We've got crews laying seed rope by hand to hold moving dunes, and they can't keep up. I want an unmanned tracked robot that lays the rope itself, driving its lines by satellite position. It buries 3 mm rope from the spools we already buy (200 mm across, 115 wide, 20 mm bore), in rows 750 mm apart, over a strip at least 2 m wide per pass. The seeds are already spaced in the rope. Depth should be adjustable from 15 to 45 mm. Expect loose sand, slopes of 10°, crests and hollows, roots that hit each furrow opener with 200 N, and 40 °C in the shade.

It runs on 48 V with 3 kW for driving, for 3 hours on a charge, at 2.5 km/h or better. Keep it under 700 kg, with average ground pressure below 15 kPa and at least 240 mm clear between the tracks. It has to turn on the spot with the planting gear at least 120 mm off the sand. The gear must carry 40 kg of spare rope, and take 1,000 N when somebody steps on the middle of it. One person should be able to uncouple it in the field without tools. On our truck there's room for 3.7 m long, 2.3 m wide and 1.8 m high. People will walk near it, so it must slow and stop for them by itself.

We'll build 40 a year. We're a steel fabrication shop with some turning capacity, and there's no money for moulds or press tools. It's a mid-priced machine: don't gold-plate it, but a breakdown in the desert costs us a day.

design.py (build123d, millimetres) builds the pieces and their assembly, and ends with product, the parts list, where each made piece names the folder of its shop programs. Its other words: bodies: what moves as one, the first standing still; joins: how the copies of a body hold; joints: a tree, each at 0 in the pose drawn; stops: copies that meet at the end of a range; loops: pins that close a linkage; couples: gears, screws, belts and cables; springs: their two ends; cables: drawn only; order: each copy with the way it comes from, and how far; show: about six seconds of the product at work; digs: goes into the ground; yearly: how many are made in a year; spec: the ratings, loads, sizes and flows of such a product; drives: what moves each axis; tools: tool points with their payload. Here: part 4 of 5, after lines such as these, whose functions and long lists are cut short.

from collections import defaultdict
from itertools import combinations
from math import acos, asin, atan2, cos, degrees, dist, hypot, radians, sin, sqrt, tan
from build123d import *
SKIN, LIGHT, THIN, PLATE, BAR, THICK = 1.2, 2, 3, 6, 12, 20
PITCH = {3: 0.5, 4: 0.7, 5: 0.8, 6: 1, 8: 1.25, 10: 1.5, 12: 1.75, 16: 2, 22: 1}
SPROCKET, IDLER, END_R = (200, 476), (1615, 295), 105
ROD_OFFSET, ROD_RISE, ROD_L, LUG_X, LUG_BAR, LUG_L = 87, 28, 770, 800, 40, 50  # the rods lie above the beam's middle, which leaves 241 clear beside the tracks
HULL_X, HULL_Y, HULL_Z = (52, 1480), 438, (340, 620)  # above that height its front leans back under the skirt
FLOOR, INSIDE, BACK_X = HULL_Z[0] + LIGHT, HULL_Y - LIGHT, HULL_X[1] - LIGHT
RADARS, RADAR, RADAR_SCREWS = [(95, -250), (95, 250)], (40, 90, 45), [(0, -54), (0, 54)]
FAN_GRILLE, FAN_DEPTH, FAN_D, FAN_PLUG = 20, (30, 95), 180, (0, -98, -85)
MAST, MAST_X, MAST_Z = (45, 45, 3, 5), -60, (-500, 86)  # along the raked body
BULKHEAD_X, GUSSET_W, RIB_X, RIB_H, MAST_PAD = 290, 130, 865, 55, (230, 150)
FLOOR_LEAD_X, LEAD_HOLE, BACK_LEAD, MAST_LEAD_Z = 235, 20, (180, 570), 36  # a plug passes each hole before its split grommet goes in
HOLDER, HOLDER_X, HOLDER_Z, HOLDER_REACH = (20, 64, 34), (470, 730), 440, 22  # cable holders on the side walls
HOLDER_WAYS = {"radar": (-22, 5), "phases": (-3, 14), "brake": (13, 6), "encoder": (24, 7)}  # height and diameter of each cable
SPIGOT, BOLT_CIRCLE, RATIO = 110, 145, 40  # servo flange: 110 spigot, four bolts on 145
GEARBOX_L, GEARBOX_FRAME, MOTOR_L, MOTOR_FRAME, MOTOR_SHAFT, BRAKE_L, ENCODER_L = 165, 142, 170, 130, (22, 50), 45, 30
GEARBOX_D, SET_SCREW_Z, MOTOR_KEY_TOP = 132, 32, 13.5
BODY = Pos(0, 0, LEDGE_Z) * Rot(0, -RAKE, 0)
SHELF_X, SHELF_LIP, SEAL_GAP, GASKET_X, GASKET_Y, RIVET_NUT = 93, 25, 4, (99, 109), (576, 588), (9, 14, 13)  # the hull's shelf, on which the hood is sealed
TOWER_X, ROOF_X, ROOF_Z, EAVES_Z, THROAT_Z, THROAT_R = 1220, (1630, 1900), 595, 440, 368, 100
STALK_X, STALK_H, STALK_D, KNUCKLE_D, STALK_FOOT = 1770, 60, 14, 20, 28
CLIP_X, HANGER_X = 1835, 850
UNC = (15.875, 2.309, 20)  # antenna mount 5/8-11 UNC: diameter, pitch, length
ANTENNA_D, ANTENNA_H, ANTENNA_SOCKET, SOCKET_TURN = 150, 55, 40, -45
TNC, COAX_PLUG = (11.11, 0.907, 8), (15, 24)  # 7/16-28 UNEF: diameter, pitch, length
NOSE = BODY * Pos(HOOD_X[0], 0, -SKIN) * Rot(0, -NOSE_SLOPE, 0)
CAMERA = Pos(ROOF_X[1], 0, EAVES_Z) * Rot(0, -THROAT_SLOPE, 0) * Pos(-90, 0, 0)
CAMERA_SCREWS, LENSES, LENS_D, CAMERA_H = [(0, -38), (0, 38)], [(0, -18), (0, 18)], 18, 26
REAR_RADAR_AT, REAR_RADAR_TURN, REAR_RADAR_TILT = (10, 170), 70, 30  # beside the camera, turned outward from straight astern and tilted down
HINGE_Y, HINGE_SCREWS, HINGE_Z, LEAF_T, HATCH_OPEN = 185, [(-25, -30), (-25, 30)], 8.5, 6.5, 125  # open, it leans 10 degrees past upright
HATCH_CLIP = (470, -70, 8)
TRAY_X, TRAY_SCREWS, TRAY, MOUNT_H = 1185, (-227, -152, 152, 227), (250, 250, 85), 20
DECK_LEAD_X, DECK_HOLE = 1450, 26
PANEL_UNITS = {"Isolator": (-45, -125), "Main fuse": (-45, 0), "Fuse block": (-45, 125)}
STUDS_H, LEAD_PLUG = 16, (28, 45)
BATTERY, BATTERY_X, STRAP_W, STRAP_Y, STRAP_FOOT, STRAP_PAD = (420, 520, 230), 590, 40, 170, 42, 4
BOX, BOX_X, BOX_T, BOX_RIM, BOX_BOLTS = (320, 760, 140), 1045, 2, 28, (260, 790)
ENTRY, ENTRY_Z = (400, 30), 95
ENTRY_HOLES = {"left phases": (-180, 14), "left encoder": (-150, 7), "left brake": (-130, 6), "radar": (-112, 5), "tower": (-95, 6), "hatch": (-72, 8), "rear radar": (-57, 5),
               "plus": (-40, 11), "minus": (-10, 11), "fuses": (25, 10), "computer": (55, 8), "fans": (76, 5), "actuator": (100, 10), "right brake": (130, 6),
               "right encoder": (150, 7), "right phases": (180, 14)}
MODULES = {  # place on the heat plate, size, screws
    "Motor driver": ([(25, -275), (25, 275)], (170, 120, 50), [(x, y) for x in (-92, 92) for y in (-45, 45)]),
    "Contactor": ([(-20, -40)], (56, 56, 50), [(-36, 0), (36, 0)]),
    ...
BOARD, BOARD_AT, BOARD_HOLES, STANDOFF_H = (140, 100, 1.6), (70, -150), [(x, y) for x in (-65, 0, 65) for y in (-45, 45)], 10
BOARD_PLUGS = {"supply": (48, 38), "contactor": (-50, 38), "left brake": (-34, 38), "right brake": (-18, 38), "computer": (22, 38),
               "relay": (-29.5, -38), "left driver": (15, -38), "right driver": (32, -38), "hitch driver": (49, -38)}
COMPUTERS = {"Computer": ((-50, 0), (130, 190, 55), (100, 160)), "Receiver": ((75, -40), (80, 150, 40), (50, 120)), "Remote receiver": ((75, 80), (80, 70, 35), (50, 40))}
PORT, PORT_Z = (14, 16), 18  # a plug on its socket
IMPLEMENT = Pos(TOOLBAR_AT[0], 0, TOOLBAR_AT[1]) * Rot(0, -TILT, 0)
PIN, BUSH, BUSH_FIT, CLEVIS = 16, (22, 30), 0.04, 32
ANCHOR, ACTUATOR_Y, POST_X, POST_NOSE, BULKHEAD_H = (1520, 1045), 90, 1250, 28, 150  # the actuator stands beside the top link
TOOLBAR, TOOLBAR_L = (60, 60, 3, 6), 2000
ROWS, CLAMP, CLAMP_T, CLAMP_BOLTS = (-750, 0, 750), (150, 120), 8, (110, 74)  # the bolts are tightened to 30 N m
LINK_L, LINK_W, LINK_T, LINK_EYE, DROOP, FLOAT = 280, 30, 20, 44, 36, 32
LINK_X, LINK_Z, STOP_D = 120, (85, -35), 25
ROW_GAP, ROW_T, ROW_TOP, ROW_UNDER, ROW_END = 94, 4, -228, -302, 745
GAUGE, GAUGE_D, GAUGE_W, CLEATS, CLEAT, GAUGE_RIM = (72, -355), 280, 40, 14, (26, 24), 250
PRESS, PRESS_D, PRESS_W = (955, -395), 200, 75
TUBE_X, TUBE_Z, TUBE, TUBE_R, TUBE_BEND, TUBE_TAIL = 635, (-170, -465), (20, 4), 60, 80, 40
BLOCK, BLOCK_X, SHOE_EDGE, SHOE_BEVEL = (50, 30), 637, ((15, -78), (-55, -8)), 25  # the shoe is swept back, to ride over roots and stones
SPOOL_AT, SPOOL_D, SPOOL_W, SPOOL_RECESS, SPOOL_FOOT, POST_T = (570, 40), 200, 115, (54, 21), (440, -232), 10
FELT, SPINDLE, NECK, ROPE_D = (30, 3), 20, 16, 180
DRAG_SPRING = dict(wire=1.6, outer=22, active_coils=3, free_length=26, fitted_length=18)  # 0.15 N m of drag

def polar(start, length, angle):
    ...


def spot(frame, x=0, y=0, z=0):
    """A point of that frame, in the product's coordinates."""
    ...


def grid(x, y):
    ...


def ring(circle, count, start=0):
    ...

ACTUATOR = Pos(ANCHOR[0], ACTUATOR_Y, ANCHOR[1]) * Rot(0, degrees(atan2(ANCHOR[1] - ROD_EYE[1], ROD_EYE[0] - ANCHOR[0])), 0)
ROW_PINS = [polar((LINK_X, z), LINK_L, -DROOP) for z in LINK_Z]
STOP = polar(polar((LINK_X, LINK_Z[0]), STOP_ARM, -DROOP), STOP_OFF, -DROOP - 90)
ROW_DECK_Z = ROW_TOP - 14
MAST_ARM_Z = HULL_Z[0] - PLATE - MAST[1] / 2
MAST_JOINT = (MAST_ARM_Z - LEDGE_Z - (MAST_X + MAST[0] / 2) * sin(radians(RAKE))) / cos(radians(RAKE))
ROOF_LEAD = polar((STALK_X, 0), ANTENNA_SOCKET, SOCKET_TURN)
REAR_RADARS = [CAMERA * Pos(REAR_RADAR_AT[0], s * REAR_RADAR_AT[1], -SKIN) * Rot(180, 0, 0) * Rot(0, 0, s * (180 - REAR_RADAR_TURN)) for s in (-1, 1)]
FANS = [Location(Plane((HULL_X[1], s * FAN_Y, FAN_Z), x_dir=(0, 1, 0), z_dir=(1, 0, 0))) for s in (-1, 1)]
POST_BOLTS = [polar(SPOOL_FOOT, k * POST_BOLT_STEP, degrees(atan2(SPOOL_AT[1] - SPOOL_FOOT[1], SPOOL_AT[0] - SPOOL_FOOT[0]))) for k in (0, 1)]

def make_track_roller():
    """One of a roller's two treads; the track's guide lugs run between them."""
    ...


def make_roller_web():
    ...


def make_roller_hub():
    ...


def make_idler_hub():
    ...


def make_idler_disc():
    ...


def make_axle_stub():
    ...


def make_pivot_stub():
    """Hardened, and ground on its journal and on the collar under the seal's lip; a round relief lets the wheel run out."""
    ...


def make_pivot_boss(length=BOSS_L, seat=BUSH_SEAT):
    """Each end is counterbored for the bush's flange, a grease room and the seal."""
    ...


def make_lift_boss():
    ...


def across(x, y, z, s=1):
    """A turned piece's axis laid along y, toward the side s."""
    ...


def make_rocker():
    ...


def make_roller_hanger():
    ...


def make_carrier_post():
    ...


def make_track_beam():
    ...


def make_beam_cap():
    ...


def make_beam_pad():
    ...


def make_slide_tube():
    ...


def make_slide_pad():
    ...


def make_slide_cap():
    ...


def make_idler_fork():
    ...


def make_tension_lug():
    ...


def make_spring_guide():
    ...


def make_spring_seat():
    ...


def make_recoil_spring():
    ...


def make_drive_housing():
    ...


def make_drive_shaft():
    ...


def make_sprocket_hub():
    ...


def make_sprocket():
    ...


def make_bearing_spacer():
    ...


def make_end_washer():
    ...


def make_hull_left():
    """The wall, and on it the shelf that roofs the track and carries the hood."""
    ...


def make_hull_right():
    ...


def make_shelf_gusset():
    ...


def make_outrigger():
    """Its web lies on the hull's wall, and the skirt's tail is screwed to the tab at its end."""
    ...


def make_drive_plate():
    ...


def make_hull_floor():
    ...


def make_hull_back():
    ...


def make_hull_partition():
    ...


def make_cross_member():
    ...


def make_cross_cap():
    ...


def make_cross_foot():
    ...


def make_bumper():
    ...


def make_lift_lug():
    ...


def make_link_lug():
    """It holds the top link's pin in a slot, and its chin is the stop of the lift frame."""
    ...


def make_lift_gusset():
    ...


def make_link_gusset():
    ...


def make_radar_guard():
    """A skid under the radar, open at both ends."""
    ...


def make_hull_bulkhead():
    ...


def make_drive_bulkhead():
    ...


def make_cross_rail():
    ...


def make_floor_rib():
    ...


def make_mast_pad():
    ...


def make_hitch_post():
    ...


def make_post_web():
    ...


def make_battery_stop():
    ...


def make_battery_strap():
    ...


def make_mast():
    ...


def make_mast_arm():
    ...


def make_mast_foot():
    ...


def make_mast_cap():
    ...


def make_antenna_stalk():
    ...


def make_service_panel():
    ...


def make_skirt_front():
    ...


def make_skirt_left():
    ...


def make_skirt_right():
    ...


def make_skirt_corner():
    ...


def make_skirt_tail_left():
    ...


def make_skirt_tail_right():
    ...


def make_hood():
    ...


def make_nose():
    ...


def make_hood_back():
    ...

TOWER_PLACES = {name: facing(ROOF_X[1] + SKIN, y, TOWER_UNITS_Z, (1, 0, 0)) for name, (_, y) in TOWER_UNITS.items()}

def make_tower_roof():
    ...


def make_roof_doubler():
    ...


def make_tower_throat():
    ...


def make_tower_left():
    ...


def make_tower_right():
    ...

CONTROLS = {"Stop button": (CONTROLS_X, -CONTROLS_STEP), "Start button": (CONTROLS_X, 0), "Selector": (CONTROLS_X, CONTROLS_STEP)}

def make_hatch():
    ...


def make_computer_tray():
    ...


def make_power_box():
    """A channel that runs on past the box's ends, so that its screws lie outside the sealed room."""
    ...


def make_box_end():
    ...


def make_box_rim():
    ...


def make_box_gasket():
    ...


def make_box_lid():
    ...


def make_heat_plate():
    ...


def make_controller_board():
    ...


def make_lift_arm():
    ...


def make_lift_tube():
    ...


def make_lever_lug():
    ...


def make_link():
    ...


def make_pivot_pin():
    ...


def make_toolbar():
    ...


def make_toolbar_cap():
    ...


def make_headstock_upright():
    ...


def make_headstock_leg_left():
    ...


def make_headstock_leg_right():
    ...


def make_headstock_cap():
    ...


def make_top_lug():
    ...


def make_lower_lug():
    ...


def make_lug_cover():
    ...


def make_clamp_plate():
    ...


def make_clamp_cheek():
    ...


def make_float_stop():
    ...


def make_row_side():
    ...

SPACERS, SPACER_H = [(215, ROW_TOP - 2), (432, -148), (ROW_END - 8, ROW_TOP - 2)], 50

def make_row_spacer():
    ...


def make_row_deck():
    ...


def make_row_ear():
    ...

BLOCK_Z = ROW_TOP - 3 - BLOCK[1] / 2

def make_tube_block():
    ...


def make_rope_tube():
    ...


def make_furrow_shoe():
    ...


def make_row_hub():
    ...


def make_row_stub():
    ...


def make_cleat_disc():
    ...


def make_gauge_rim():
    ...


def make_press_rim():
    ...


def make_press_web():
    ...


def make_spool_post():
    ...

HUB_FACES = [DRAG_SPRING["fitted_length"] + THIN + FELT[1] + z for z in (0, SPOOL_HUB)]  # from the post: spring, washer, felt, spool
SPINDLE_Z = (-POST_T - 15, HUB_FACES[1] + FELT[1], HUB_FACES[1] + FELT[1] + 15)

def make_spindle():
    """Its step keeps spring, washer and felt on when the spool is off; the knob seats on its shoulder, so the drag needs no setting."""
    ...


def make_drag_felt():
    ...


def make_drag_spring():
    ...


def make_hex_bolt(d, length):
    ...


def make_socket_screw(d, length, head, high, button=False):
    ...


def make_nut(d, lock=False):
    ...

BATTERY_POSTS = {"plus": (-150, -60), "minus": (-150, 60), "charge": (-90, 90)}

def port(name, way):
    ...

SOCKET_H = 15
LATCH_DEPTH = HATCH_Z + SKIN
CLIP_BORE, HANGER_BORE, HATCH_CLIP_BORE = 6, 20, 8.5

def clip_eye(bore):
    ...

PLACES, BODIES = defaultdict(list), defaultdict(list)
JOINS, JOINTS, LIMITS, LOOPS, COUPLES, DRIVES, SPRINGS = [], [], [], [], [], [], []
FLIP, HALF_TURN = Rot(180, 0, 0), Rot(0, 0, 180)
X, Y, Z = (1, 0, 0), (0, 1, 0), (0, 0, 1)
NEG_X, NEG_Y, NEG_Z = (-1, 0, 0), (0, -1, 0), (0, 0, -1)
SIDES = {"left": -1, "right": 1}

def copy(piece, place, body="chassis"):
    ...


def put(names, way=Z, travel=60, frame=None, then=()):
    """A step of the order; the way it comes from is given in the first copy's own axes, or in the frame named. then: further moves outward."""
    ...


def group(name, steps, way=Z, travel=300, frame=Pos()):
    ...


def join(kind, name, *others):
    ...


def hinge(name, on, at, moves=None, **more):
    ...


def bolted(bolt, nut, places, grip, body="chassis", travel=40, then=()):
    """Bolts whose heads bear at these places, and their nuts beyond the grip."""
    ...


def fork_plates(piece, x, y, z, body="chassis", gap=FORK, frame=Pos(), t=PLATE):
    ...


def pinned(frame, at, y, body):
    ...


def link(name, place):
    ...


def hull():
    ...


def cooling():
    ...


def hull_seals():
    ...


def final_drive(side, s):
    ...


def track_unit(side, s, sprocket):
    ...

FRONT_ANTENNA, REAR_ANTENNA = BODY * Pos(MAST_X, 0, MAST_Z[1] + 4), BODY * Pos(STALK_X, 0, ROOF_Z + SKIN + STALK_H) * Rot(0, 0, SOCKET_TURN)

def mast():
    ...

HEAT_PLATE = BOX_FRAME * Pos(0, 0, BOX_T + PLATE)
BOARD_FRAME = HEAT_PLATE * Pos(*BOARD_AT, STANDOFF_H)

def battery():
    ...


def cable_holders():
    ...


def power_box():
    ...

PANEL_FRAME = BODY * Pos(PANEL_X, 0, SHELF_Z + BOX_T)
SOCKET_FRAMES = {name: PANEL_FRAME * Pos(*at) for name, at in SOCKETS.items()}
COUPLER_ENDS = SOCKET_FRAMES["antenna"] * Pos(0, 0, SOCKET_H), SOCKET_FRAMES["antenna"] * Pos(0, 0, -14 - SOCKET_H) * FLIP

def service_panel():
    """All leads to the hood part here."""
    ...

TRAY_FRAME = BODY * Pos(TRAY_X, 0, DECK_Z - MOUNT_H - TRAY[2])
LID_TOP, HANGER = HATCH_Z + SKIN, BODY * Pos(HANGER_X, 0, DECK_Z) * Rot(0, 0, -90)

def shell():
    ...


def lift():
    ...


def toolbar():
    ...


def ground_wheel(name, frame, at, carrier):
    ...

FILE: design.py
def row_unit(n, y):
    frame, body, reel = IMPLEMENT * Pos(0, y, 0), f"row {n}", f"spool {n}"
    sides = fork_plates("Row side", 0, 0, 0, body, ROW_GAP, frame, ROW_T)
    block, deck = copy("Tube block", frame * Pos(BLOCK_X, 0, BLOCK_Z), body), copy("Row deck", frame * Pos(ROW_PINS[0][0], 0, ROW_DECK_Z - PLATE), body)
    spacers = [copy("Row spacer", frame * Pos(x, 0, z - SPACER_H / 2) * Rot(0, 90, 0), body) for x, z in SPACERS]
    ears = [join("weld", ear, deck) for ear in fork_plates("Row ear", 0, 0, 0, body, CLEVIS, frame)]
    post = copy("Spool post", frame * Pos(0, ROW_GAP / 2 + ROW_T + POST_T / 2, 0), body)
    steps = [{"put": [sides[0]]}, put([join("weld", c, *sides) for c in (block, deck, *spacers)], Y), put(ears), put(sides[1], Y), put(post, Y),
             *bolted("Post bolt", "Lock nut M10", [frame * across(x, ROW_GAP / 2 + ROW_T + POST_T, z) for x, z in POST_BOLTS], ROW_T + POST_T, body, then=[(0, 0, -200)])]
    tube = copy("Rope tube", frame * Pos(TUBE_X, 0, TUBE_Z[1]), body)
    clamping = lambda x: frame * Pos(x, 0, BLOCK_Z) * Rot(0, -90, 0)
    shoe = join("weld", copy("Furrow shoe", frame * Pos(TUBE_X, 0, TUBE_Z[1]) * Rot(90, 0, 0), body), tube)
    steps += [*group(f"opener {n}", [{"put": [tube]}, put(shoe, NEG_X)], NEG_Z, 160, frame),
              *group(f"depth bolt {n}", [{"put": [copy("Depth bolt", clamping(TUBE_X - TUBE[0] / 2 - 20), body)]},
                                         put(copy("Jam nut", clamping(BLOCK_X - BLOCK[0] / 2), body), NEG_Z, 25)], NEG_X, 25, frame),
              put(join("glue", copy("Rope eye", frame * Pos(TUBE_X, 0, TUBE_Z[0]), body), tube), Z, 20),
              *ground_wheel(f"gauge wheel {n}", frame, GAUGE, body), *ground_wheel(f"press wheel {n}", frame, PRESS, body)]

    axis = frame * across(SPOOL_AT[0], ROW_GAP / 2 + ROW_T, SPOOL_AT[1], -1)
    at = lambda z: axis * Pos(0, 0, z)
    spool_at = at(HUB_FACES[0] - SPOOL_RECESS[1])
    felts, spool, knob = [copy("Drag felt", at(z), body) for z in (HUB_FACES[0] - FELT[1], HUB_FACES[1])], copy("Spool", spool_at, reel), copy("Spool knob", at(SPINDLE_Z[1]), body)
    brake = [{"put": [copy("Spindle", axis, body)]}, put(felts[0], NEG_Z), put(copy("Thrust washer", at(DRAG_SPRING["fitted_length"]), body), NEG_Z), put(copy("Drag spring", axis, body), NEG_Z)]
    steps += [*group(f"spindle {n}", brake, NEG_Y, 40), put(copy("Lock nut M10", at(-POST_T) * FLIP, body), Z, 25),
              *group(reel, [{"put": [spool]}, {"put": [join("linked", copy("Seed rope", spool_at, reel), spool)], "in_place": "wound"}], NEG_Y, 150),
              *group(f"knob {n}", [{"put": [knob]}, put(join("glue", felts[1], knob), NEG_Z, 20)], NEG_Y, 40)]
    hinge(reel, body, axis, holds_by=[felts[0], spool])

    face = TOOLBAR[0] / 2
    front, back = (copy("Clamp plate", frame * Pos(s * face, 0, 0) * Rot(0, 90 * s, 0), "toolbar") for s in (-1, 1))
    cheeks = [join("weld", cheek, back) for cheek in fork_plates("Clamp cheek", 0, 0, 0, "toolbar", CLEVIS, frame)]
    stop = join("weld", copy("Float stop", frame * across(STOP[0], 0, STOP[1]), "toolbar"), *cheeks)
    bracket, bars, pins = [{"put": [back]}, put(cheeks, X), put(stop)], [], []
    for name, z, far, way in zip((f"upper link {n}", f"lower link {n}"), LINK_Z, ROW_PINS, (Z, NEG_Z)):
        place = frame * Pos(LINK_X, 0, z) * Rot(0, DROOP, 0)
        bar, making = link(name, place)
        bracket += [*group(name, making, way, 70, place), *pinned(frame, (LINK_X, z), 0, "toolbar")]
        bars.append(bar)
        pins += pinned(frame, far, 0, body)
    hinge(f"float {n}", "toolbar", frame * Pos(LINK_X, 0, LINK_Z[0]), f"upper link {n}", range=[0, FLOAT], holds_by="load")
    hinge(f"lower link {n}", "toolbar", frame * Pos(LINK_X, 0, LINK_Z[1]))
    hinge(body, f"upper link {n}", frame * Pos(ROW_PINS[0][0], 0, ROW_PINS[0][1]))
    LOOPS.append({"between": [f"lower link {n}", body], "at": spot(frame, ROW_PINS[1][0], 0, ROW_PINS[1][1]), "axis": Y})
    LIMITS.extend({"joint": f"float {n}", "at": a, "between": [bar, stop]} for a, bar in zip((0, FLOAT), bars))
    heads = [frame * Pos(-face - CLAMP_T, u, v) * Rot(0, -90, 0) for u, v in grid(*CLAMP_BOLTS)]
    return [*group(f"bracket {n}", bracket, X, 100, frame), put(front, Z, 40), *bolted("Clamp bolt", "Lock nut M12", heads, 2 * (face + CLAMP_T), "toolbar", 30),
            *group(body, steps, NEG_Z, 240, frame), *pins]


def build_order():
    """Screws in tapped holes and the stalk's nut are set with threadlocker; every other bolt has a lock nut or a second nut."""
    steps, sprockets = hull(), {}
    steps += cooling() + mast()
    for side, s in SIDES.items():
        sprockets[side], more = final_drive(side, s)
        steps += more
    steps += cable_holders() + battery() + power_box() + service_panel() + lift()
    for side, s in SIDES.items():
        steps += track_unit(side, s, sprockets[side])
    steps += hull_seals() + shell() + toolbar()
    for n, y in enumerate(ROWS, 1):
        steps += row_unit(n, y)
    return steps


ORDER = build_order()


# ======== harness
# 48 V rail: battery (120 Ah, 150 A) > main fuse > isolator > contactor > both motor drivers (40 A, 100 A peak each); 25 mm2 to the box, 16 mm2 to each driver.
#   The isolator also feeds the fuse block on the same panel. From there "fuses" (7 x 1.5 mm2) takes two feeds to the terminal block: 7.5 A for the converter, and 10 A for the hitch,
#   which go on by one red lead to the contactor's second pole and by another from there to the hitch driver.
#   The charge socket reaches the battery's own charge port. Every return ends on the terminal block's busbar; the hull carries no current.
# 24 V rail: converter (10 A, loaded with 6.4) > out through "fuses" to three blade fuses under the hatch, and back to the terminal block. No fuse lies in the sealed box.
#   5 A for 2.7: the controller board, which feeds brakes, contactor, safety relay and radars. 5 A for 2.1: computer and receivers ("computer").
#   3 A for 1.6: both fans ("fans"), each behind its own thermostat.
# 3.3 V rail: the board's regulator (0.5 A), for its controller and CAN transceiver. 5 V rail: the computer's USB port (0.6 A), for the camera.
# Track motors: "phases" (3 x 10 mm2) and "encoder" (Hall sensors, encoder, thermistor) to their drivers; "brake" (0.9 A) to a transistor on the board.
# Actuator: "actuator" (2 x 1.5 mm2 for 5 A, potentiometer, limit switches) to the hitch driver.
# CAN: the board, all three drivers, the safety relay, the computer (over the terminal block into "computer") and the remote receiver ("bus").
#   Bus and 24 V are looped through the computer's sockets, so the handset drives tracks and hitch whether the computer runs or not.
# Emergency stop, two channels to the safety relay, which is a configurable one: the button on the hatch ("hatch"), the one on the tower and the handset's ("tower").
#   The relay breaks the 24 V feed of contactor and brakes on the board, and the safe torque off inputs of the three drivers: tracks and hitch stop, the computer stays on.
#   It stays off until the start button or the handset resets it, and only if the contactor's mirror contact, on a lead of its own, has closed.
# Protective stop, on inputs of its own that do not latch: two radars ahead ("radar"), and two over the sides and the implement ("rear radar"), whose outline they are taught.
#   2 m from the machine the relay asks the track drivers for their safely limited speed, 0.2 m/s; at 0.8 m it bars the way toward that radar by their safe direction inputs.
#   So the front pair bars driving ahead, and the rear pair reversing, turning and the hitch; the robot can back away, and goes on when the field is clear.
#   The controller board holds tracks that run opposite ways to 0.05 m/s, at which the outer press wheel swings at 0.2 m/s; the drivers always hold them to 0.2 m/s, at which it would swing at 0.8.
#   With the selector on hand, the handset's enabling switch ("tower") mutes the radars at that speed, for ramps and scrub. Start button and selector are also inputs of the board.
# GNSS antennas and the aerials for corrections and remote control: coaxial leads to their receivers.

RED, DARK, GREY, ORANGE = "red rubber", "black rubber", "grey rubber", "orange rubber"


def lead(d, finish, *corners):
    """A cable along corners, each a point of the chassis or (body, point), with bends of four diameters or what the room allows."""
    bodies, points = zip(*[(c[0], Vector(c[1])) if isinstance(c[0], str) else ("chassis", Vector(c)) for c in corners])
    runs = [b - a for a, b in zip(points, points[1:])]
    through = [(bodies[0], points[0], runs[0])]
    for k in range(1, len(runs)):
        room = min(runs[k - 1].length * (0.98 if k == 1 else 0.49), runs[k].length * (0.98 if k == len(runs) - 1 else 0.49))
        reach = min(max(4 * d * tan(radians(runs[k - 1].get_angle(runs[k])) / 2), 2 * d), room)
        through += [(bodies[k], points[k] + run.normalized() * s * reach, run) for s, run in ((-1, runs[k - 1]), (1, runs[k]))]
    through.append((bodies[-1], points[-1], runs[-1]))
    return {"d": d, "finish": finish, "through": [[body, [round(v, 2) for v in at], [round(v, 4) for v in run.normalized()]] for body, at, run in through]}


def terminal(name, x, y, k=0):
    """A point on top of a unit in the power box, or a plug on the board."""
    if name in BOARD_PLUGS:
        return spot(BOARD_FRAME * Pos(0, 3, BOARD[2]), *BOARD_PLUGS[name])
    places, size, _ = MODULES[name]
    return spot(HEAT_PLATE, places[k][0] + x, places[k][1] + y, size[2])


def plug(name):
    return terminal(name, 0, 0)


def above(point, height):
    return point[0], point[1], spot(HEAT_PLATE)[2] + height


def jumper(d, finish, a, b, height):
    return lead(d, finish, a, above(a, height), above(b, height), b)


ENTRY_DROP = BATTERY_X + BATTERY[0] / 2 + 30


def into_box(name, finish, outside, end, height=None, last=ENTRY_DROP):
    """A cable that comes along outside, passes its grommet and drops onto its terminal."""
    (y, d), x, z = ENTRY_HOLES[name], BOX_X - BOX[0] / 2, FLOOR + ENTRY_Z
    inside = [(x + 5 * d, y, z)] * (abs(end[1] - y) > 0.1 or bool(height))
    return lead(d, finish, *outside, (last, y, z), *inside, above(end, height) if height else (*end[:2], z), end)


def along_wall(name, s, start, end):
    """A cable's run through the holders on the side s."""
    return [(x, s * (INSIDE - HOLDER_REACH), HOLDER_Z + HOLDER_WAYS[name][0]) for x in (start, end)]


def over_battery(name, z):
    return ENTRY_DROP, ENTRY_HOLES[name][0], z


def harness():
    post = {name: (BATTERY_X + x, y, FLOOR + BATTERY[2] + 16) for name, (x, y) in BATTERY_POSTS.items()}
    lifted = lambda point, z: (*point[:2], z)
    stud = lambda name, y, down=0, x=0: spot(PANEL_FRAME * Pos(*PANEL_UNITS[name]), x, y, -STUDS_H - down)
    socket = lambda name, down=0: spot(SOCKET_FRAMES[name], z=-42 - down)
    plugged = lambda name, up=0: spot(SOCKET_FRAMES[name], z=SOCKET_H + LEAD_PLUG[1] - 10 + up)
    coax = lambda place, out=0: spot(place, z=COAX_PLUG[1] - TNC[2] + out)
    from_panel = lambda name, down: [socket(name), socket(name, down), over_battery(name, socket(name, down)[2])]
    cables = [
        lead(11, RED, post["plus"], lifted(post["plus"], 640), stud("Main fuse", 18, 90), stud("Main fuse", 18)),
        lead(11, RED, stud("Main fuse", -18), stud("Main fuse", -18, 55), stud("Isolator", 18, 55), stud("Isolator", 18)),
        into_box("plus", RED, [stud("Isolator", -18), stud("Isolator", -18, 140), over_battery("plus", 630)], terminal("Contactor", -14, 0)),
        into_box("minus", DARK, [post["minus"], lifted(post["minus"], 640), (640, ENTRY_HOLES["minus"][0], 640), over_battery("minus", 640)], terminal("Terminal block", -35, -25), 120),
        lead(6, RED, stud("Isolator", -4, 0, -7), stud("Isolator", -4, 25, -7), stud("Isolator", 20, 30, -45), stud("Fuse block", -40, 30, -45), stud("Fuse block", -18, 25), stud("Fuse block", -18)),
        into_box("fuses", GREY, [stud("Fuse block", 18), stud("Fuse block", 18, 70), over_battery("fuses", 710)], terminal("Terminal block", -22, -15), 126),
        lead(9, ORANGE, socket("charge"), socket("charge", 45), lifted(post["charge"], 625), post["charge"]),
        into_box("tower", GREY, from_panel("tower", 70), terminal("Safety relay", 0, 30), 72),
        into_box("hatch", GREY, from_panel("hatch", 55), terminal("Safety relay", 22, 36)),
        into_box("rear radar", GREY, from_panel("rear radar", 44), terminal("Safety relay", -9, 38), 58),
        into_box("computer", GREY, from_panel("computer", 35), terminal("Terminal block", 0, 22), 128),
        jumper(4, GREY, terminal("Terminal block", 22, -25), plug("computer"), 60),
        jumper(6, RED, terminal("Terminal block", -35, 5), terminal("Contactor", 4, 20), 70),
        jumper(6, RED, terminal("Contactor", -12, 20), terminal("Hitch driver", 28, -34), 70),
        jumper(6, DARK, terminal("Hitch driver", 24, -20), terminal("Terminal block", -35, 22), 70),
        jumper(4, GREY, terminal("Contactor", -16, -20), terminal("Safety relay", 29, 26), 66),  # the mirror contact
        jumper(6, GREY, terminal("Terminal block", -15, 22), terminal("Converter", 5, 10), 74),
        jumper(6, GREY, terminal("Converter", 35, 10), terminal("Terminal block", 15, 22), 74),
        jumper(5, GREY, terminal("Terminal block", 38, 0), plug("supply"), 62),
        jumper(4, GREY, plug("contactor"), terminal("Contactor", 0, -20), 70),
        jumper(4, GREY, plug("hitch driver"), terminal("Hitch driver", 20, 25), 76),
        jumper(6, GREY, terminal("Safety relay", 25, -20), plug("relay"), 66),
        jumper(4, GREY, terminal("Safety relay", 5, -38), terminal("Motor driver", -70, 20), 68),
        jumper(4, GREY, terminal("Safety relay", 25, 15), terminal("Motor driver", -70, 0, 1), 122),
        jumper(4, GREY, terminal("Safety relay", -28, 25), terminal("Hitch driver", -25, -25), 64)]
    left, right = ((x, y, HULL_Z[0] + 42) for x, y in RADARS)
    beside = lambda point, x, z=None: (point[0] + x, point[1], z or point[2])
    cables += [lead(5, GREY, beside(right, -4), beside(right, -4, 402), beside(left, -4, 402), beside(left, -4)),
               into_box("radar", GREY, [beside(left, 4), beside(left, 4, 418), (left[0] + 4, -30, 418), (BULKHEAD_X + 15, -30, 418),
                                        *along_wall("radar", -1, BULKHEAD_X + 15, ENTRY_DROP - 18), (ENTRY_DROP - 18, ENTRY_HOLES["radar"][0], 418)],
                        terminal("Safety relay", -20, 38), last=ENTRY_DROP + 22)]
    at_fan = lambda k, y, out=0: spot(FANS[k] * Pos(*FAN_PLUG), y, 0, -out)
    cables += [into_box("fans", GREY, [at_fan(1, 7), at_fan(1, 7, 200), over_battery("fans", at_fan(1, 7)[2])], terminal("Terminal block", -2, 2), 56),
               lead(5, GREY, at_fan(1, -7), at_fan(1, -7, 140), at_fan(0, 0, 140), at_fan(0, 0))]
    for k, (side, s) in enumerate(SIDES.items()):
        x, z, flange = *SPROCKET, HULL_Y - GEARBOX_L
        power, brake, encoder = (s * (flange - MOTOR_L - along) for along in (-45, BRAKE_L / 2, BRAKE_L + ENCODER_L / 2))
        thin = lambda name, y, foot, top, down: [(x, y, z + foot), (x, y, top), (down, y, top), *along_wall(name, s, down, ENTRY_DROP - 18),
                                                 (ENTRY_DROP - 18, ENTRY_HOLES[f"{side} {name}"][0], HOLDER_Z + HOLDER_WAYS[name][0])]
        cables += [
            jumper(8, RED, terminal("Contactor", 14, 10 * s), terminal("Motor driver", -20, -40 * s, k), (104, 84)[k]),
            jumper(8, DARK, terminal("Terminal block", -10 + 12 * s, -25), terminal("Motor driver", 45, -40 * s, k), 114),
            jumper(4, GREY, plug(f"{side} driver"), terminal("Motor driver", 70, 10 * s, k), (78, 80)[k]),
            into_box(f"{side} phases", ORANGE, [(x + 23, power, z + 74), (BULKHEAD_X + 45, power, z + 74), *along_wall("phases", s, BULKHEAD_X + 45, ENTRY_DROP)],
                     terminal("Motor driver", 10, 20 * s, k), 108),
            into_box(f"{side} brake", GREY, thin("brake", brake, 66, 595, BULKHEAD_X + 28), plug(f"{side} brake"), (78, 94)[k], ENTRY_DROP + 22),
            into_box(f"{side} encoder", GREY, thin("encoder", encoder, 42, 640, BULKHEAD_X + 16), terminal("Motor driver", 5, -50 * s, k), 70, ENTRY_DROP + 22)]

    on_lid = lambda x, y, z: ("hatch", spot(NOSE, x, y, z))
    under = lambda name, down=0, x=0: on_lid(CONTROLS[name][0] + x, CONTROLS[name][1], LID_TOP - 42 - down)
    for a, b in (("Selector", "Start button"), ("Start button", "Stop button")):
        cables.append(lead(4, GREY, under(a, 0, 5), under(a, 20, 5), under(b, 20, -5), under(b, 0, -5)))
    x, y, z = HATCH_CLIP  # behind its clip the lead lies in a loop that is 200 longer than the open hatch needs
    cables.append(lead(8, GREY, under("Stop button", 0, 4), under("Stop button", 45, 4), on_lid(330, y, z), on_lid(x + 45, y, z), spot(NOSE, x + 45, 50, -35),
                       spot(NOSE, x - 30, 50, -35), plugged("hatch", 45), plugged("hatch")))
    at_motor = lambda x, y: ("actuator case", spot(ACTUATOR, x, y))
    cables.append(into_box("actuator", DARK, [at_motor(230, 85), at_motor(280, 85), (HULL_X[1] + 70, BACK_LEAD[0], 660), (HULL_X[1] + 70, *BACK_LEAD),
                                              (POST_X - 30, *BACK_LEAD), (POST_X - 200, 100, 600), over_battery("actuator", 600)], terminal("Hitch driver", 5, -30)))

    at_port = lambda name, way, out=0: spot(TRAY_FRAME * Pos(*COMPUTERS[name][0]) * port(name, way), z=PORT[1] + out)
    into_port = lambda name, way, out=22: [at_port(name, way, out), at_port(name, way)]
    hung = lambda y, z: [spot(HANGER, clip_eye(HANGER_BORE)[0] + y, x, clip_eye(HANGER_BORE)[1] + z) for x in (-40, 40)]
    cables += [
        lead(8, GREY, plugged("computer"), plugged("computer", 35), spot(BODY, 700, 50, 150), *hung(0, -5.5), *into_port("Computer", "computer", 40)),
        lead(6, GREY, plugged("tower"), plugged("tower", 25), *hung(0, 6.3), spot(BODY, 1050, 40, 250), *into_port("Remote receiver", "tower", 42)),
        lead(5, DARK, coax(COUPLER_ENDS[0]), coax(COUPLER_ENDS[0], 40), *hung(-6.3, 2), spot(BODY, 1050, 60, 238), *into_port("Receiver", "front antenna", 28)),
        lead(5, GREY, *into_port("Computer", "link", 20)[::-1], *into_port("Receiver", "link", 35)),
        lead(5, GREY, *into_port("Computer", "bus", 14)[::-1], *into_port("Remote receiver", "bus", 30))]
    front, rear = (place * Pos(ANTENNA_SOCKET, 0, 0) * FLIP for place in (FRONT_ANTENNA, REAR_ANTENNA))
    in_mast = lambda x, z: spot(BODY, MAST_X + x, 0, z)
    eye = lambda y: spot(BODY, CLIP_X - clip_eye(CLIP_BORE)[0], y, ROOF_Z + clip_eye(CLIP_BORE)[1])
    ways = dict(zip(("stop", "remote", "rear radar", "camera", "correction", "rear antenna"), ring(11, 6, 20)))  # side by side in the deck's grommet
    drop = lambda name, top, foot: [spot(BODY, DECK_LEAD_X + ways[name][0], ways[name][1], z) for z in (top, foot)]
    tail = lambda name, out: [spot(BODY * TOWER_PLACES[name], z=-42 - k) for k in (0, out)]
    stem = lambda k, x, out=0: spot(BODY * REAR_RADARS[k], x, 0, -42 - out)
    cables += [
        lead(5, GREY, stem(0, 0), stem(0, 0, 30), spot(BODY, 1840, 0, 490), stem(1, 4, 30), stem(1, 4)),
        lead(5, GREY, stem(1, -4), stem(1, -4, 30), spot(BODY, 1520, 150, 470), *drop("rear radar", 420, 236), spot(BODY, 1380, 2, 250), spot(BODY, 1050, 2, 250),
             *hung(6.3, 2)[::-1], spot(BODY, 700, -10, 150), plugged("rear radar", 40), plugged("rear radar")),
        lead(5, DARK, coax(front), in_mast(ANTENNA_SOCKET, MAST_LEAD_Z), in_mast(-5, MAST_LEAD_Z), in_mast(-5, MAST_JOINT), (FLOOR_LEAD_X, 0, MAST_ARM_Z), (FLOOR_LEAD_X, 0, 500),
             (BULKHEAD_X + 40, 20, 620), coax(COUPLER_ENDS[1], 80), coax(COUPLER_ENDS[1])),
        lead(5, DARK, coax(rear), spot(BODY, *ROOF_LEAD, 550), spot(BODY, 1820, -90, 560), eye(-70), eye(60), spot(BODY, 1700, 60, 560), spot(BODY, 1620, -10, 545),
             *drop("rear antenna", 350, 200), *into_port("Receiver", "rear antenna", 50)),
        lead(5, DARK, spot(BODY * CAMERA, z=CAMERA_H), spot(BODY * CAMERA, z=CAMERA_H + 40), spot(BODY, 1620, 30, 490), *drop("camera", 390, 238), spot(BODY, 1380, -20, 250),
             *into_port("Computer", "camera", 24)),
        lead(5, DARK, *tail("correction", 150), *drop("correction", 370, 220), *into_port("Receiver", "correction", 50)),
        lead(5, DARK, *tail("remote", 150), *drop("remote", 370, 220), *into_port("Remote receiver", "remote", 50)),
        lead(5, GREY, *tail("stop", 150), *drop("stop", 325, 185), *into_port("Remote receiver", "stop", 50))]
    for n, y in enumerate(ROWS, 1):  # the seed rope, from its spool down the tube into the furrow
        row = lambda x, z: (f"row {n}", spot(IMPLEMENT, x, y, z))
        turn = [row(*polar((TUBE_X + TUBE_R, TUBE_Z[1]), TUBE_R / cos(radians(TUBE_BEND / 8)), 180 + TUBE_BEND * (k + 0.5) / 4)) for k in range(4)]
        mouth = polar(polar((TUBE_X + TUBE_R, TUBE_Z[1]), TUBE_R, 180 + TUBE_BEND), TUBE_TAIL + 10, TUBE_BEND - 90)
        cables.append(lead(3, "#ece8e6 fabric", row(SPOOL_AT[0] + ROPE_D / 2 + 1.5, SPOOL_AT[1] - 10), row(TUBE_X, TUBE_Z[0] + 20), *turn, row(*mouth)))
    return cables


CABLES = harness()


# ======== parts list

STEEL, SHEET = "mild steel S235", "steel DC01"
BLACK, WHITE, GREEN, LEAF, ZINC = "#17181a paint", "white paint", "#4f9a35 paint", "#6a9a38 paint", "zinc steel"
GEARBOX = "planetary gearbox 40:1, 142 frame, 400 N m, keyed hollow output"
MOTOR = "brushless motor 48 V 1.5 kW, 3000 rpm, 4.8 N m, with spring brake 24 V 8 N m and its hand release, Hall sensors and 1024-line encoder"
LINEAR = "linear actuator 48 V 10 kN, 200 stroke, 10 mm/s, self-locking screw that holds 10 kN, potentiometer and limit switches"
SAFETY_RADAR = "safety radar sensor 24 V 2 W, 60 GHz, 140 x 60 degrees, two fields to 5 m, IP67"
LATCH, HINGE = "quarter-turn cam latch with T handle", "friction torque hinge 5 N m with end stop"


def thread(d, start, end, male=False, pitch=None):
    return {"male": male, "d": d, "pitch": pitch or PITCH[d], "from": start, "to": end}


def made(material, finish, *names):
    return {name: {"folder": name.lower().replace(" ", "_"), "material": material, "finish": finish} for name in names}


def unit(name, finish, material, grams, **more):
    return {"bought": name, "finish": finish, "material": material, "grams": grams, **more}


PANEL_THREAD = thread(22, (0, 0, 0), (0, 0, -14), True)
PIECES = {
    **made(STEEL, BLACK, "Hull floor", "Hull back", "Hull left", "Hull right", "Hull partition", "Hull bulkhead", "Drive bulkhead", "Cross rail", "Shelf gusset", "Outrigger",
           "Lift gusset", "Floor rib", "Mast pad", "Hitch post", "Post web", "Cross member", "Cross foot", "Cross cap", "Bumper", "Lift lug", "Battery stop",
           "Battery strap", "Mast", "Mast arm", "Mast foot", "Mast cap", "Track beam", "Beam cap", "Beam pad", "Tension lug",
           "Carrier post", "Roller hanger", "Pivot boss", "Lift boss", "Rocker", "Slide tube", "Slide cap", "Spring guide", "Spring seat", "Idler fork", "Idler hub",
           "Idler disc", "Lift tube", "Lever lug", "Lift arm", "Link lug", "Link gusset", "Radar guard", "Roller hub"),
    **made("structural steel S355", BLACK, "Drive plate", "Track roller", "Roller web"),
    **made("PA6", "black plastic", "Slide pad"),
    **made("steel C45", ZINC, "Pivot stub"),
    **made("steel C45", BLACK, "Sprocket hub", "Sprocket"),
    **made("alloy steel 42CrMo4", "steel", "Drive shaft"),
    **made("alloy steel 42CrMo4", ZINC, "Pivot pin"),
    **made("aluminium 6061-T6", BLACK, "Drive housing", "Antenna stalk"),
    **made("free-cutting steel 11SMnPb30", ZINC, "Axle stub", "Row stub", "Spindle"),
    **made(STEEL, "steel", "Bearing spacer"),
    **made(STEEL, ZINC, "End washer"),
    **made("spring steel", BLACK, "Recoil spring"),
    **made("stainless steel 304", "stainless steel", "Drag spring", "Press rim"),
    **made(SHEET, WHITE, "Hood", "Nose", "Hood back", "Tower roof", "Roof doubler", "Tower throat", "Tower left", "Tower right", "Hatch"),
    **made(SHEET, GREEN, "Skirt front", "Skirt left", "Skirt right", "Skirt corner", "Skirt tail left", "Skirt tail right"),
    **made("aluminium 5052-H32", "aluminium", "Power box", "Box end", "Box rim", "Box lid", "Computer tray", "Service panel"),
    **made("aluminium 6061-T6", "aluminium", "Heat plate"),
    **made("foam", "black foam", "Box gasket"),
    **made("felt", "grey felt", "Drag felt"),
    **made("FR4", "green plastic", "Controller board"),
    **made(STEEL, LEAF, "Toolbar", "Toolbar cap", "Headstock upright", "Headstock leg left", "Headstock leg right", "Headstock cap", "Top lug",
           "Lower lug", "Lug cover", "Clamp plate", "Clamp cheek", "Float stop", "Row side", "Row spacer", "Row deck", "Row ear", "Tube block", "Row hub",
           "Cleat disc", "Gauge rim", "Press web", "Spool post"),
    **made("structural steel S355", LEAF, "Link", "Rope tube"),

    **made("wear steel 450 HB", LEAF, "Furrow shoe"),
    "Axle bolt": {"bought": "ISO4017 M12x130"},
    "Row axle bolt": {"bought": "ISO4017 M10x120"},
    "Clamp bolt": {"bought": "ISO4017 M12x100"},
    "Foot bolt": {"bought": "ISO4017 M12x20"},
    "End bolt": {"bought": "ISO4017 M12x30"},
    "Sprocket bolt": {"bought": "ISO4017 M10x40"},
    "Depth bolt": {"bought": "ISO4017 M10x20"},
    "Post bolt": {"bought": "ISO4017 M10x30"},
    "Bolt M8x16": {"bought": "ISO4017 M8x16"},
    "Bolt M8x25": {"bought": "ISO4017 M8x25"},
    "Motor screw": {"bought": "ISO4762 M8x25"},
    "Housing screw": {"bought": "ISO4762 M8x20"},
    "Flange screw": {"bought": "ISO4762 M10x35"},
    "Board screw": {"bought": "ISO4762 M3x6"},
    "Screw M5x8": {"bought": "ISO7380 M5x8"},
    "Screw M5x10": {"bought": "ISO7380 M5x10"},
    "Screw M5x12": {"bought": "ISO7380 M5x12"},
    "Screw M5x16": {"bought": "ISO7380 M5x16"},
    "Screw M6x10": {"bought": "ISO7380 M6x10"},
    "Screw M6x12": {"bought": "ISO7380 M6x12"},
    "Screw M6x16": {"bought": "ISO7380 M6x16"},
    "Lock nut M5": {"bought": "ISO7040 M5"},
    "Lock nut M6": {"bought": "ISO7040 M6"},
    "Lock nut M8": {"bought": "ISO7040 M8"},
    "Lock nut M10": {"bought": "ISO7040 M10"},
    "Lock nut M12": {"bought": "ISO7040 M12"},
    "Jam nut": {"bought": "ISO4035 M10"},
    "Nut M12": {"bought": "ISO4032 M12"},
    "Nut M16": {"bought": "ISO4032 M16"},
    "Clinch nut M5": {"bought": "CLINCH M5"},
    "Clinch nut M6": {"bought": "CLINCH M6"},
    "Thrust washer": {"bought": "ISO7089 M16"},
    "E clip": {"bought": "DIN6799 12"},
    "Tension rod": {"bought": f"ROD M12x{ROD_L}"},
    "Bearing 6203 inner ring": {"bought": "BEARING 6203"},
    "Bearing 6203 outer ring": {"bought": "BEARING 6203"},
    "Bearing 6205 inner ring": {"bought": "BEARING 6205"},
    "Bearing 6205 outer ring": {"bought": "BEARING 6205"},
    "Bearing 6208 inner ring": unit("ball bearing 6208-2RS, 40 x 80 x 18", "steel", "steel", 110),
    "Bearing 6208 outer ring": unit("ball bearing 6208-2RS, 40 x 80 x 18", "steel", "steel", 260),
    "Track": unit("rubber track belt 200 x 72 x 53 with steel cords and core bars", "black rubber", "rubber", 26000),
    "Flanged bush": unit("flanged bush 25 x 28 x 21.5, wrapped bronze with grease pockets, ISO 3547", "bronze", "bronze", 24),
    "Pivot bush": unit("solid bronze bush 16 x 22 x 30 with graphite plugs, ISO 4379", "bronze", "bronze", 44),
    "Ball end": unit("ball end insert, category 0, 16 bore, 28 x 24", "zinc steel", "steel", 55),
    "Top link": unit("top link, category 0, turnbuckle with ball ends and lock nuts, 400 to 520", LEAF, "steel", 1300),
    "Hitch pin": unit("hitch pin, category 0, 16 x 62", "zinc steel", "steel", 125),
    "R clip": unit("spring clip DIN 11024, 3 mm", "zinc steel", "spring steel", 8, flexible=True),
    "Roller seal": unit("double-lip shaft seal 32 x 52 x 7, NBR", "black rubber", "rubber NBR", 17),
    "Pivot seal": unit("double-lip shaft seal 32 x 42 x 7, NBR", "black rubber", "rubber NBR", 9),
    "Row seal": unit("double-lip shaft seal 24 x 40 x 7, NBR", "black rubber", "rubber NBR", 10),
    "Slide wiper": unit("self-adhesive felt strip 10 x 8, drawn as squeezed", "grey felt", "felt", 7),
    "Gearbox plug": unit("taper plug 8", "black rubber", "rubber NBR", 1),
    "Drain plug": unit("blind grommet 20", "black rubber", "rubber EPDM", 3),
    "Circlip": unit("circlip DIN 472 80 x 2.5", "blackened steel", "spring steel", 22, flexible=True),
    "Shaft seal": unit("double-lip shaft seal 55 x 80 x 10, NBR", "black rubber", "rubber NBR", 40),
    "Key": unit("parallel key DIN 6885 A 12 x 8 x 50", "steel", "steel", 36),
    "Gearbox case": unit(GEARBOX, "dark grey paint", "steel", 7000,
                         threads=[thread(d, (x, y, a), (x, y, b)) for d, a, b in ((8, 0, 22), (10, GEARBOX_L, GEARBOX_L - 22)) for x, y in ring(BOLT_CIRCLE, 4, 45)]),
    "Set screw": {"bought": "ISO4026 M6x6"},
    "Gearbox input": unit(GEARBOX, "steel", "steel", 500,
                          threads=[thread(6, (21, 0, SET_SCREW_Z), (13.8, 0, SET_SCREW_Z))]),
    "Gearbox output": unit(GEARBOX, "steel", "steel", 4500),
    "Motor stator": unit(MOTOR, "black paint", "aluminium", 6500),
    "Motor rotor": unit(MOTOR, "steel", "steel", 3000),
    "Motor brake": unit(MOTOR, "zinc steel", "steel", 1700),
    "Motor encoder": unit(MOTOR, "black plastic", "aluminium", 150),
    "Actuator case": unit(LINEAR, "dark grey paint", "aluminium", 4450),
    "Actuator rod": unit(LINEAR, "stainless steel", "stainless steel", 1150),
    "Battery": unit("lithium iron phosphate battery 48 V 120 Ah with protection (BMS) and thermistors, steel case, IP65", "#2b4a78 paint", "steel", 58000),
    "Motor driver": unit("brushless motor driver 48 V 40 A, 100 A peak, CAN, safe torque off, safe direction and safely limited speed", "aluminium", "aluminium", 1300),
    "Contactor": unit("contactor 48 V 200 A, two poles, with precharge and mirror contact, coil 24 V", "black plastic", "plastic", 600),
    "Converter": unit("DC-DC converter 48 V to 24 V 10 A", "aluminium", "aluminium", 900),
    "Hitch driver": unit("H-bridge motor driver 48 V 15 A, CAN, safe torque off", "aluminium", "aluminium", 250),
    "Terminal block": unit("terminal block 58 V, 10 ways, with 200 A negative busbar", "black plastic", "plastic", 200),
    "Fuse block": unit("blade fuse block 58 V, 6 independent ways, with cover and fuses 10, 7.5, 5, 5 and 3 A", "black plastic", "PA6", 150),
    "Safety relay": unit("configurable safety relay 24 V 6 W, 20 safe inputs, radar bus, muting, monitored reset, four contacts 6 A, six safe outputs, CAN", "yellow plastic", "plastic", 320),
    "Radar": unit(SAFETY_RADAR, "black plastic", "PA6", 200, threads=[PANEL_THREAD]),
    "Rear radar": unit(f"{SAFETY_RADAR}, face tilted {REAR_RADAR_TILT} degrees", "black plastic", "PA6", 200, threads=[PANEL_THREAD]),
    "Filter fan": unit("filter fan 24 V 19 W, 230 m3/h, 250 x 250, with filter mat, thermostat and gasket, IP54", "black plastic", "ABS", 1400),
    "Air outlet": unit("outlet louvre 400 x 96 with non-return flaps and gasket, IP54", "black plastic", "ABS", 250),
    "Radio aerial": unit("low-profile antenna 400 to 2700 MHz, 22 mm panel mount, IP67", "black plastic", "ASA", 110, threads=[PANEL_THREAD]),
    "Remote receiver": unit("remote-control receiver 24 V 2 W with CAN, two stop contacts, two enabling contacts and a reset contact", "black paint", "aluminium", 250,
                            threads=[thread(5, (x, y, 0), (x, y, 10)) for x, y in grid(*COMPUTERS["Remote receiver"][2])[::3]]),
    "Lead socket": unit("keyed circular panel socket, 12 poles, 24 V 6 A", "black plastic", "PA6", 30, threads=[PANEL_THREAD, thread(22, (0, 0, SOCKET_H), (0, 0, 4), True)]),
    "Lead plug": unit("keyed circular plug, 12 poles, 24 V 6 A", "black plastic", "PA6", 35, threads=[thread(22, (0, 0, -10), (0, 0, 0))]),
    "Coax coupler": unit("TNC panel coupler, 22 mm", "nickel", "brass", 40,
                         threads=[PANEL_THREAD, *[thread(TNC[0], (0, 0, a), (0, 0, b), True, TNC[1]) for a, b in ((SOCKET_H, 4), (-14 - SOCKET_H, -14))]]),
    "Coax plug": unit("TNC plug", "nickel", "brass", 14, threads=[thread(TNC[0], (0, 0, -TNC[2]), (0, 0, 0), pitch=TNC[1])]),
    "Computer": unit("fanless computer 24 V 40 W with CAN", "black paint", "aluminium", 1600,
                     threads=[thread(5, (x, y, 0), (x, y, 10)) for x, y in grid(*COMPUTERS["Computer"][2])[::3]]),
    "Receiver": unit("dual-antenna RTK receiver 24 V 5 W with inertial unit and correction modem", "black paint", "aluminium", 450,
                     threads=[thread(5, (x, y, 0), (x, y, 10)) for x, y in grid(*COMPUTERS["Receiver"][2])[::3]]),
    "Camera": unit("stereo depth camera 5 V 3 W, IP67", "black plastic", "aluminium", 180,
                   threads=[thread(5, (*at, 0), (*at, 10)) for at in CAMERA_SCREWS]),
    "Antenna": unit("GNSS survey antenna, 150 mm dome, 5/8-11 mount, TNC socket", "white plastic", "ASA", 400,
                    threads=[thread(UNC[0], (0, 0, 0), (0, 0, UNC[2] + 3), pitch=UNC[1]), thread(TNC[0], (ANTENNA_SOCKET, 0, 0), (ANTENNA_SOCKET, 0, 12), True, TNC[1])]),
    "Cable entry": unit("split rubber cable entry strip with strain-relief grommets, IP65", "black rubber", "rubber EPDM", 120),
    "Floor grommet": unit("split rubber grommet 20 x 5, for 2 sheet", "black rubber", "rubber EPDM", 3),
    "Roof grommet": unit("split rubber grommet 20 x 5, groove 5", "black rubber", "rubber EPDM", 3),
    "Deck grommet": unit("split rubber grommet 26 x 17", "black rubber", "rubber EPDM", 3),
    "Back grommet": unit("split strain-relief rubber grommet 20 x 10", "black rubber", "rubber EPDM", 3),
    "Mast grommet": unit("split rubber grommet 20 x 10, for 3 sheet", "black rubber", "rubber EPDM", 3),
    "Cable holder": unit("split nylon cable holder, four ways, with M6 insert", "black plastic", "PA6", 40,
                         threads=[thread(6, (0, 0, 0), (0, 0, 10))]),
    "Strap pad": unit("self-adhesive EPDM foam strip 40 x 6, drawn as squeezed", "black foam", "foam", 14),
    "Lid spacer": unit("round spacer 5.3 x 8 x 2", "aluminium", "aluminium", 0.2),
    "Rope eye": unit("ceramic thread guide eyelet 12 x 8", "white ceramic", "ceramic", 5),
    "Standoff": unit("hexagon spacer M3 x 10, male and female", "brass", "brass", 2,
                     threads=[thread(3, (0, 0, 0), (0, 0, -5), True), thread(3, (0, 0, STANDOFF_H), (0, 0, STANDOFF_H - 7))]),
    "Stop button": unit("emergency stop switch 22 mm, two break contacts, 24 V 6 A", "red plastic", "PA6", 70, threads=[PANEL_THREAD]),
    "Start button": unit("push button switch 22 mm, 24 V 6 A", "#1f6b4f plastic", "PA6", 40, threads=[PANEL_THREAD]),
    "Selector": unit("selector switch 22 mm, 24 V 6 A", "black plastic", "PA6", 60, threads=[PANEL_THREAD]),
    "Charge socket": unit("charging socket 58 V 30 A with cap", "black plastic", "PA6", 80, threads=[PANEL_THREAD]),
    "Panel nut": unit("panel nut M22 x 1", "zinc steel", "steel", 6,
                      threads=[thread(22, (0, 0, 0), (0, 0, 4))]),
    "Isolator": unit("battery isolator switch 48 V 250 A", "red plastic", "PA6", 260),
    "Rivet nut": unit("blind rivet nut M6 with 4 mm spacer head", "zinc steel", "steel", 7,
                      threads=[thread(6, (0, 0, SEAL_GAP), (0, 0, -RIVET_NUT[1]))]),
    "Main fuse": unit("fuse 58 V 150 A in its holder", "black plastic", "PA6", 130),
    "Latch body": unit(LATCH, "chrome", "zinc", 45, threads=[PANEL_THREAD]),
    "Latch knob": unit(LATCH, "chrome", "zinc", 70,
                       threads=[thread(5, (0, 0, -LATCH_DEPTH - 2.8), (0, 0, 10 - LATCH_DEPTH))]),
    "Latch cam": unit("latch tongue with ramp, 8 mm square", "zinc steel", "steel", 14),
    "Hinge base": unit(HINGE, "stainless steel", "stainless steel", 120,
                       threads=[thread(5, (*at, SKIN - HINGE_Z), (*at, SKIN - HINGE_Z + LEAF_T)) for at in HINGE_SCREWS]),
    "Hinge leaf": unit(HINGE, "stainless steel", "stainless steel", 120,
                       threads=[thread(5, (*at, HINGE_Z - SKIN), (*at, HINGE_Z - SKIN - LEAF_T)) for at in HINGE_SCREWS]),
    "Hatch seal": unit("self-adhesive hollow EPDM lip seal 10 x 18, 40 N a metre, drawn as squeezed", "black rubber", "rubber EPDM", 90),
    "Hull gasket": unit("self-adhesive EPDM foam strip 12 x 6, drawn as squeezed", "black foam", "foam", 40),
    "Edge seal": unit("clip-on EPDM foam edge seal 8 x 22, drawn as squeezed", "black foam", "foam", 150),
    "Rubber mount": unit("anti-vibration mount 25 x 20, M6 male and female", "black rubber", "rubber NR", 25,
                         threads=[thread(6, (0, 0, 0), (0, 0, -10)), thread(6, (0, 0, -MOUNT_H), (0, 0, -MOUNT_H - 12), True)]),
    "Cable clip": unit("nylon cable clip", "black plastic", "PA6", 2),
    "Lead hanger": unit("nylon cable clip 20", "black plastic", "PA6", 4),
    "Hatch clip": unit("self-adhesive nylon cable clip 8", "black plastic", "PA6", 3),
    "Spool knob": unit("star knob 50 with M10 brass insert", "black plastic", "PA6", 45, threads=[thread(10, (0, 0, 0), (0, 0, 19))]),
    "Spool": unit("plastic spool 200 x 115, bore 20", "#5f8680 plastic", "PP", 380),
    "Seed rope": unit("seed rope, 3 mm, wound", "#ece8e6 fabric", "twine", 900, prop=True),
}
PIECES["Antenna stalk"]["threads"] = [thread(16, (0, 0, -3.15), (0, 0, -22), True), thread(UNC[0], (0, 0, STALK_H + 4.15), (0, 0, STALK_H + UNC[2]), True, UNC[1])]
PIECES["Mast cap"]["threads"] = [thread(UNC[0], (0, 0, 4 + 4.15), (0, 0, 4 + UNC[2]), True, UNC[1])]
PIECES["Spindle"]["threads"] = [thread(10, (0, 0, -3), (0, 0, SPINDLE_Z[0]), True), thread(10, (0, 0, SPINDLE_Z[1] + 3), (0, 0, SPINDLE_Z[2]), True)]


def copies(name, piece):
    return [place * piece for place in PLACES[name]]


if __name__ == "__main__":
    assembly = Compound(children=[
        *copies("Hull floor", make_hull_floor()),  # Hull floor
        *copies("Hull back", make_hull_back()),  # Hull back
        *copies("Hull left", make_hull_left()),  # Hull left
        *copies("Hull right", make_hull_right()),  # Hull right
        *copies("Hull partition", make_hull_partition()),  # Hull partition
        *copies("Drive plate", make_drive_plate()),  # Drive plate
        *copies("Shelf gusset", make_shelf_gusset()),  # Shelf gusset
        *copies("Outrigger", make_outrigger()),  # Outrigger
        *copies("Lift gusset", make_lift_gusset()),  # Lift gusset
        *copies("Link gusset", make_link_gusset()),  # Link gusset
        *copies("Hull bulkhead", make_hull_bulkhead()),  # Hull bulkhead
        *copies("Drive bulkhead", make_drive_bulkhead()),  # Drive bulkhead
        *copies("Floor rib", make_floor_rib()),  # Floor rib
        *copies("Mast pad", make_mast_pad()),  # Mast pad
        *copies("Hitch post", make_hitch_post()),  # Hitch post
        *copies("Post web", make_post_web()),  # Post web
        *copies("Cross member", make_cross_member()),  # Cross member
        *copies("Cross foot", make_cross_foot()),  # Cross foot
        *copies("Cross cap", make_cross_cap()),  # Cross cap
        *copies("Bumper", make_bumper()),  # Bumper
        *copies("Lift lug", make_lift_lug()),  # Lift lug
        *copies("Link lug", make_link_lug()),  # Link lug
        *copies("Radar guard", make_radar_guard()),  # Radar guard
        *copies("Battery stop", make_battery_stop()),  # Battery stop
        *copies("Battery strap", make_battery_strap()),  # Battery strap
        *copies("Mast", make_mast()),  # Mast
        *copies("Mast arm", make_mast_arm()),  # Mast arm
        *copies("Mast foot", make_mast_foot()),  # Mast foot
        *copies("Mast cap", make_mast_cap()),  # Mast cap
        *copies("Cross rail", make_cross_rail()),  # Cross rail
        *copies("Service panel", make_service_panel()),  # Service panel
        *copies("Track beam", make_track_beam()),  # Track beam
        *copies("Beam cap", make_beam_cap()),  # Beam cap
        *copies("Beam pad", make_beam_pad()),  # Beam pad
        *copies("Tension lug", make_tension_lug()),  # Tension lug
        *copies("Carrier post", make_carrier_post()),  # Carrier post
        *copies("Roller hanger", make_roller_hanger()),  # Roller hanger
        *copies("Pivot boss", make_pivot_boss()),  # Pivot boss
        *copies("Lift boss", make_lift_boss()),  # Lift boss
        *copies("Rocker", make_rocker()),  # Rocker
        *copies("Slide tube", make_slide_tube()),  # Slide tube
        *copies("Slide pad", make_slide_pad()),  # Slide pad
        *copies("Slide cap", make_slide_cap()),  # Slide cap
        *copies("Spring guide", make_spring_guide()),  # Spring guide
        *copies("Spring seat", make_spring_seat()),  # Spring seat
        *copies("Idler fork", make_idler_fork()),  # Idler fork
        *copies("Idler hub", make_idler_hub()),  # Idler hub
        *copies("Idler disc", make_idler_disc()),  # Idler disc
        *copies("Lift tube", make_lift_tube()),  # Lift tube
        *copies("Lever lug", make_lever_lug()),  # Lever lug
        *copies("Lift arm", make_lift_arm()),  # Lift arm
        *copies("Sprocket hub", make_sprocket_hub()),  # Sprocket hub
        *copies("Sprocket", make_sprocket()),  # Sprocket
        *copies("Drive shaft", make_drive_shaft()),  # Drive shaft
        *copies("Pivot pin", make_pivot_pin()),  # Pivot pin
        *copies("Track roller", make_track_roller()),  # Track roller
        *copies("Roller web", make_roller_web()),  # Roller web
        *copies("Roller hub", make_roller_hub()),  # Roller hub
        *copies("Drive housing", make_drive_housing()),  # Drive housing
        *copies("Antenna stalk", make_antenna_stalk()),  # Antenna stalk
        *copies("Axle stub", make_axle_stub()),  # Axle stub
        *copies("Pivot stub", make_pivot_stub()),  # Pivot stub
        *copies("Row stub", make_row_stub()),  # Row stub
        *copies("Spindle", make_spindle()),  # Spindle
        *copies("Bearing spacer", make_bearing_spacer()),  # Bearing spacer
        *copies("End washer", make_end_washer()),  # End washer
        *copies("Recoil spring", make_recoil_spring()),  # Recoil spring
        *copies("Drag spring", make_drag_spring()),  # Drag spring
        *copies("Hood", make_hood()),  # Hood
        *copies("Nose", make_nose()),  # Nose
        *copies("Hood back", make_hood_back()),  # Hood back
        *copies("Tower roof", make_tower_roof()),  # Tower roof
        *copies("Roof doubler", make_roof_doubler()),  # Roof doubler
        *copies("Tower throat", make_tower_throat()),  # Tower throat
        *copies("Tower left", make_tower_left()),  # Tower left
        *copies("Tower right", make_tower_right()),  # Tower right
        *copies("Hatch", make_hatch()),  # Hatch
        *copies("Skirt front", make_skirt_front()),  # Skirt front
        *copies("Skirt left", make_skirt_left()),  # Skirt left
        *copies("Skirt right", make_skirt_right()),  # Skirt right
        *copies("Skirt corner", make_skirt_corner()),  # Skirt corner
        *copies("Skirt tail left", make_skirt_tail_left()),  # Skirt tail left
        *copies("Skirt tail right", make_skirt_tail_right()),  # Skirt tail right
        *copies("Power box", make_power_box()),  # Power box
        *copies("Box end", make_box_end()),  # Box end
        *copies("Box rim", make_box_rim()),  # Box rim
        *copies("Box lid", make_box_lid()),  # Box lid
        *copies("Computer tray", make_computer_tray()),  # Computer tray
        *copies("Heat plate", make_heat_plate()),  # Heat plate
        *copies("Box gasket", make_box_gasket()),  # Box gasket
        *copies("Drag felt", make_drag_felt()),  # Drag felt
        *copies("Controller board", make_controller_board()),  # Controller board
        *copies("Link", make_link()),  # Link
        *copies("Toolbar", make_toolbar()),  # Toolbar
        *copies("Toolbar cap", make_toolbar_cap()),  # Toolbar cap
        *copies("Headstock upright", make_headstock_upright()),  # Headstock upright
        *copies("Headstock leg left", make_headstock_leg_left()),  # Headstock leg left
        *copies("Headstock leg right", make_headstock_leg_right()),  # Headstock leg right
        *copies("Headstock cap", make_headstock_cap()),  # Headstock cap
        *copies("Top lug", make_top_lug()),  # Top lug
        *copies("Lower lug", make_lower_lug()),  # Lower lug
        *copies("Lug cover", make_lug_cover()),  # Lug cover
        *copies("Clamp plate", make_clamp_plate()),  # Clamp plate
        *copies("Clamp cheek", make_clamp_cheek()),  # Clamp cheek
        *copies("Float stop", make_float_stop()),  # Float stop
        *copies("Row side", make_row_side()),  # Row side
        *copies("Row spacer", make_row_spacer()),  # Row spacer
        *copies("Row deck", make_row_deck()),  # Row deck
        *copies("Row ear", make_row_ear()),  # Row ear
        *copies("Tube block", make_tube_block()),  # Tube block
        *copies("Row hub", make_row_hub()),  # Row hub
        *copies("Cleat disc", make_cleat_disc()),  # Cleat disc
        *copies("Gauge rim", make_gauge_rim()),  # Gauge rim
        *copies("Press web", make_press_web()),  # Press web
        *copies("Spool post", make_spool_post()),  # Spool post
        *copies("Rope tube", make_rope_tube()),  # Rope tube
        *copies("Furrow shoe", make_furrow_shoe()),  # Furrow shoe
        *copies("Press rim", make_press_rim()),  # Press rim
        *copies("Axle bolt", make_hex_bolt(12, 130)),  # Axle bolt
        *copies("Row axle bolt", make_hex_bolt(10, 120)),  # Row axle bolt
        *copies("Clamp bolt", make_hex_bolt(12, 100)),  # Clamp bolt
        *copies("Foot bolt", make_hex_bolt(12, 20)),  # Foot bolt
        *copies("End bolt", make_hex_bolt(12, 30)),  # End bolt
        *copies("Sprocket bolt", make_hex_bolt(10, 40)),  # Sprocket bolt
        *copies("Depth bolt", make_hex_bolt(10, 20)),  # Depth bolt
        *copies("Post bolt", make_hex_bolt(10, 30)),  # Post bolt
        *copies("Bolt M8x16", make_hex_bolt(8, 16)),  # Bolt M8x16
        *copies("Bolt M8x25", make_hex_bolt(8, 25)),  # Bolt M8x25
        *copies("Motor screw", make_socket_screw(8, 25, 13, 8)),  # Motor screw
        *copies("Housing screw", make_socket_screw(8, 20, 13, 8)),  # Housing screw
        *copies("Flange screw", make_socket_screw(10, 35, 16, 10)),  # Flange screw
        *copies("Board screw", make_socket_screw(3, 6, 5.5, 3)),  # Board screw
        *copies("Screw M5x8", make_socket_screw(5, 8, 9.5, 2.75, True)),  # Screw M5x8
        *copies("Screw M5x10", make_socket_screw(5, 10, 9.5, 2.75, True)),  # Screw M5x10
        *copies("Screw M5x12", make_socket_screw(5, 12, 9.5, 2.75, True)),  # Screw M5x12
        *copies("Screw M5x16", make_socket_screw(5, 16, 9.5, 2.75, True)),  # Screw M5x16
        *copies("Screw M6x10", make_socket_screw(6, 10, 10.5, 3.3, True)),  # Screw M6x10
        *copies("Screw M6x12", make_socket_screw(6, 12, 10.5, 3.3, True)),  # Screw M6x12
        *copies("Screw M6x16", make_socket_screw(6, 16, 10.5, 3.3, True)),  # Screw M6x16
        *copies("Lock nut M5", make_nut(5, True)),  # Lock nut M5
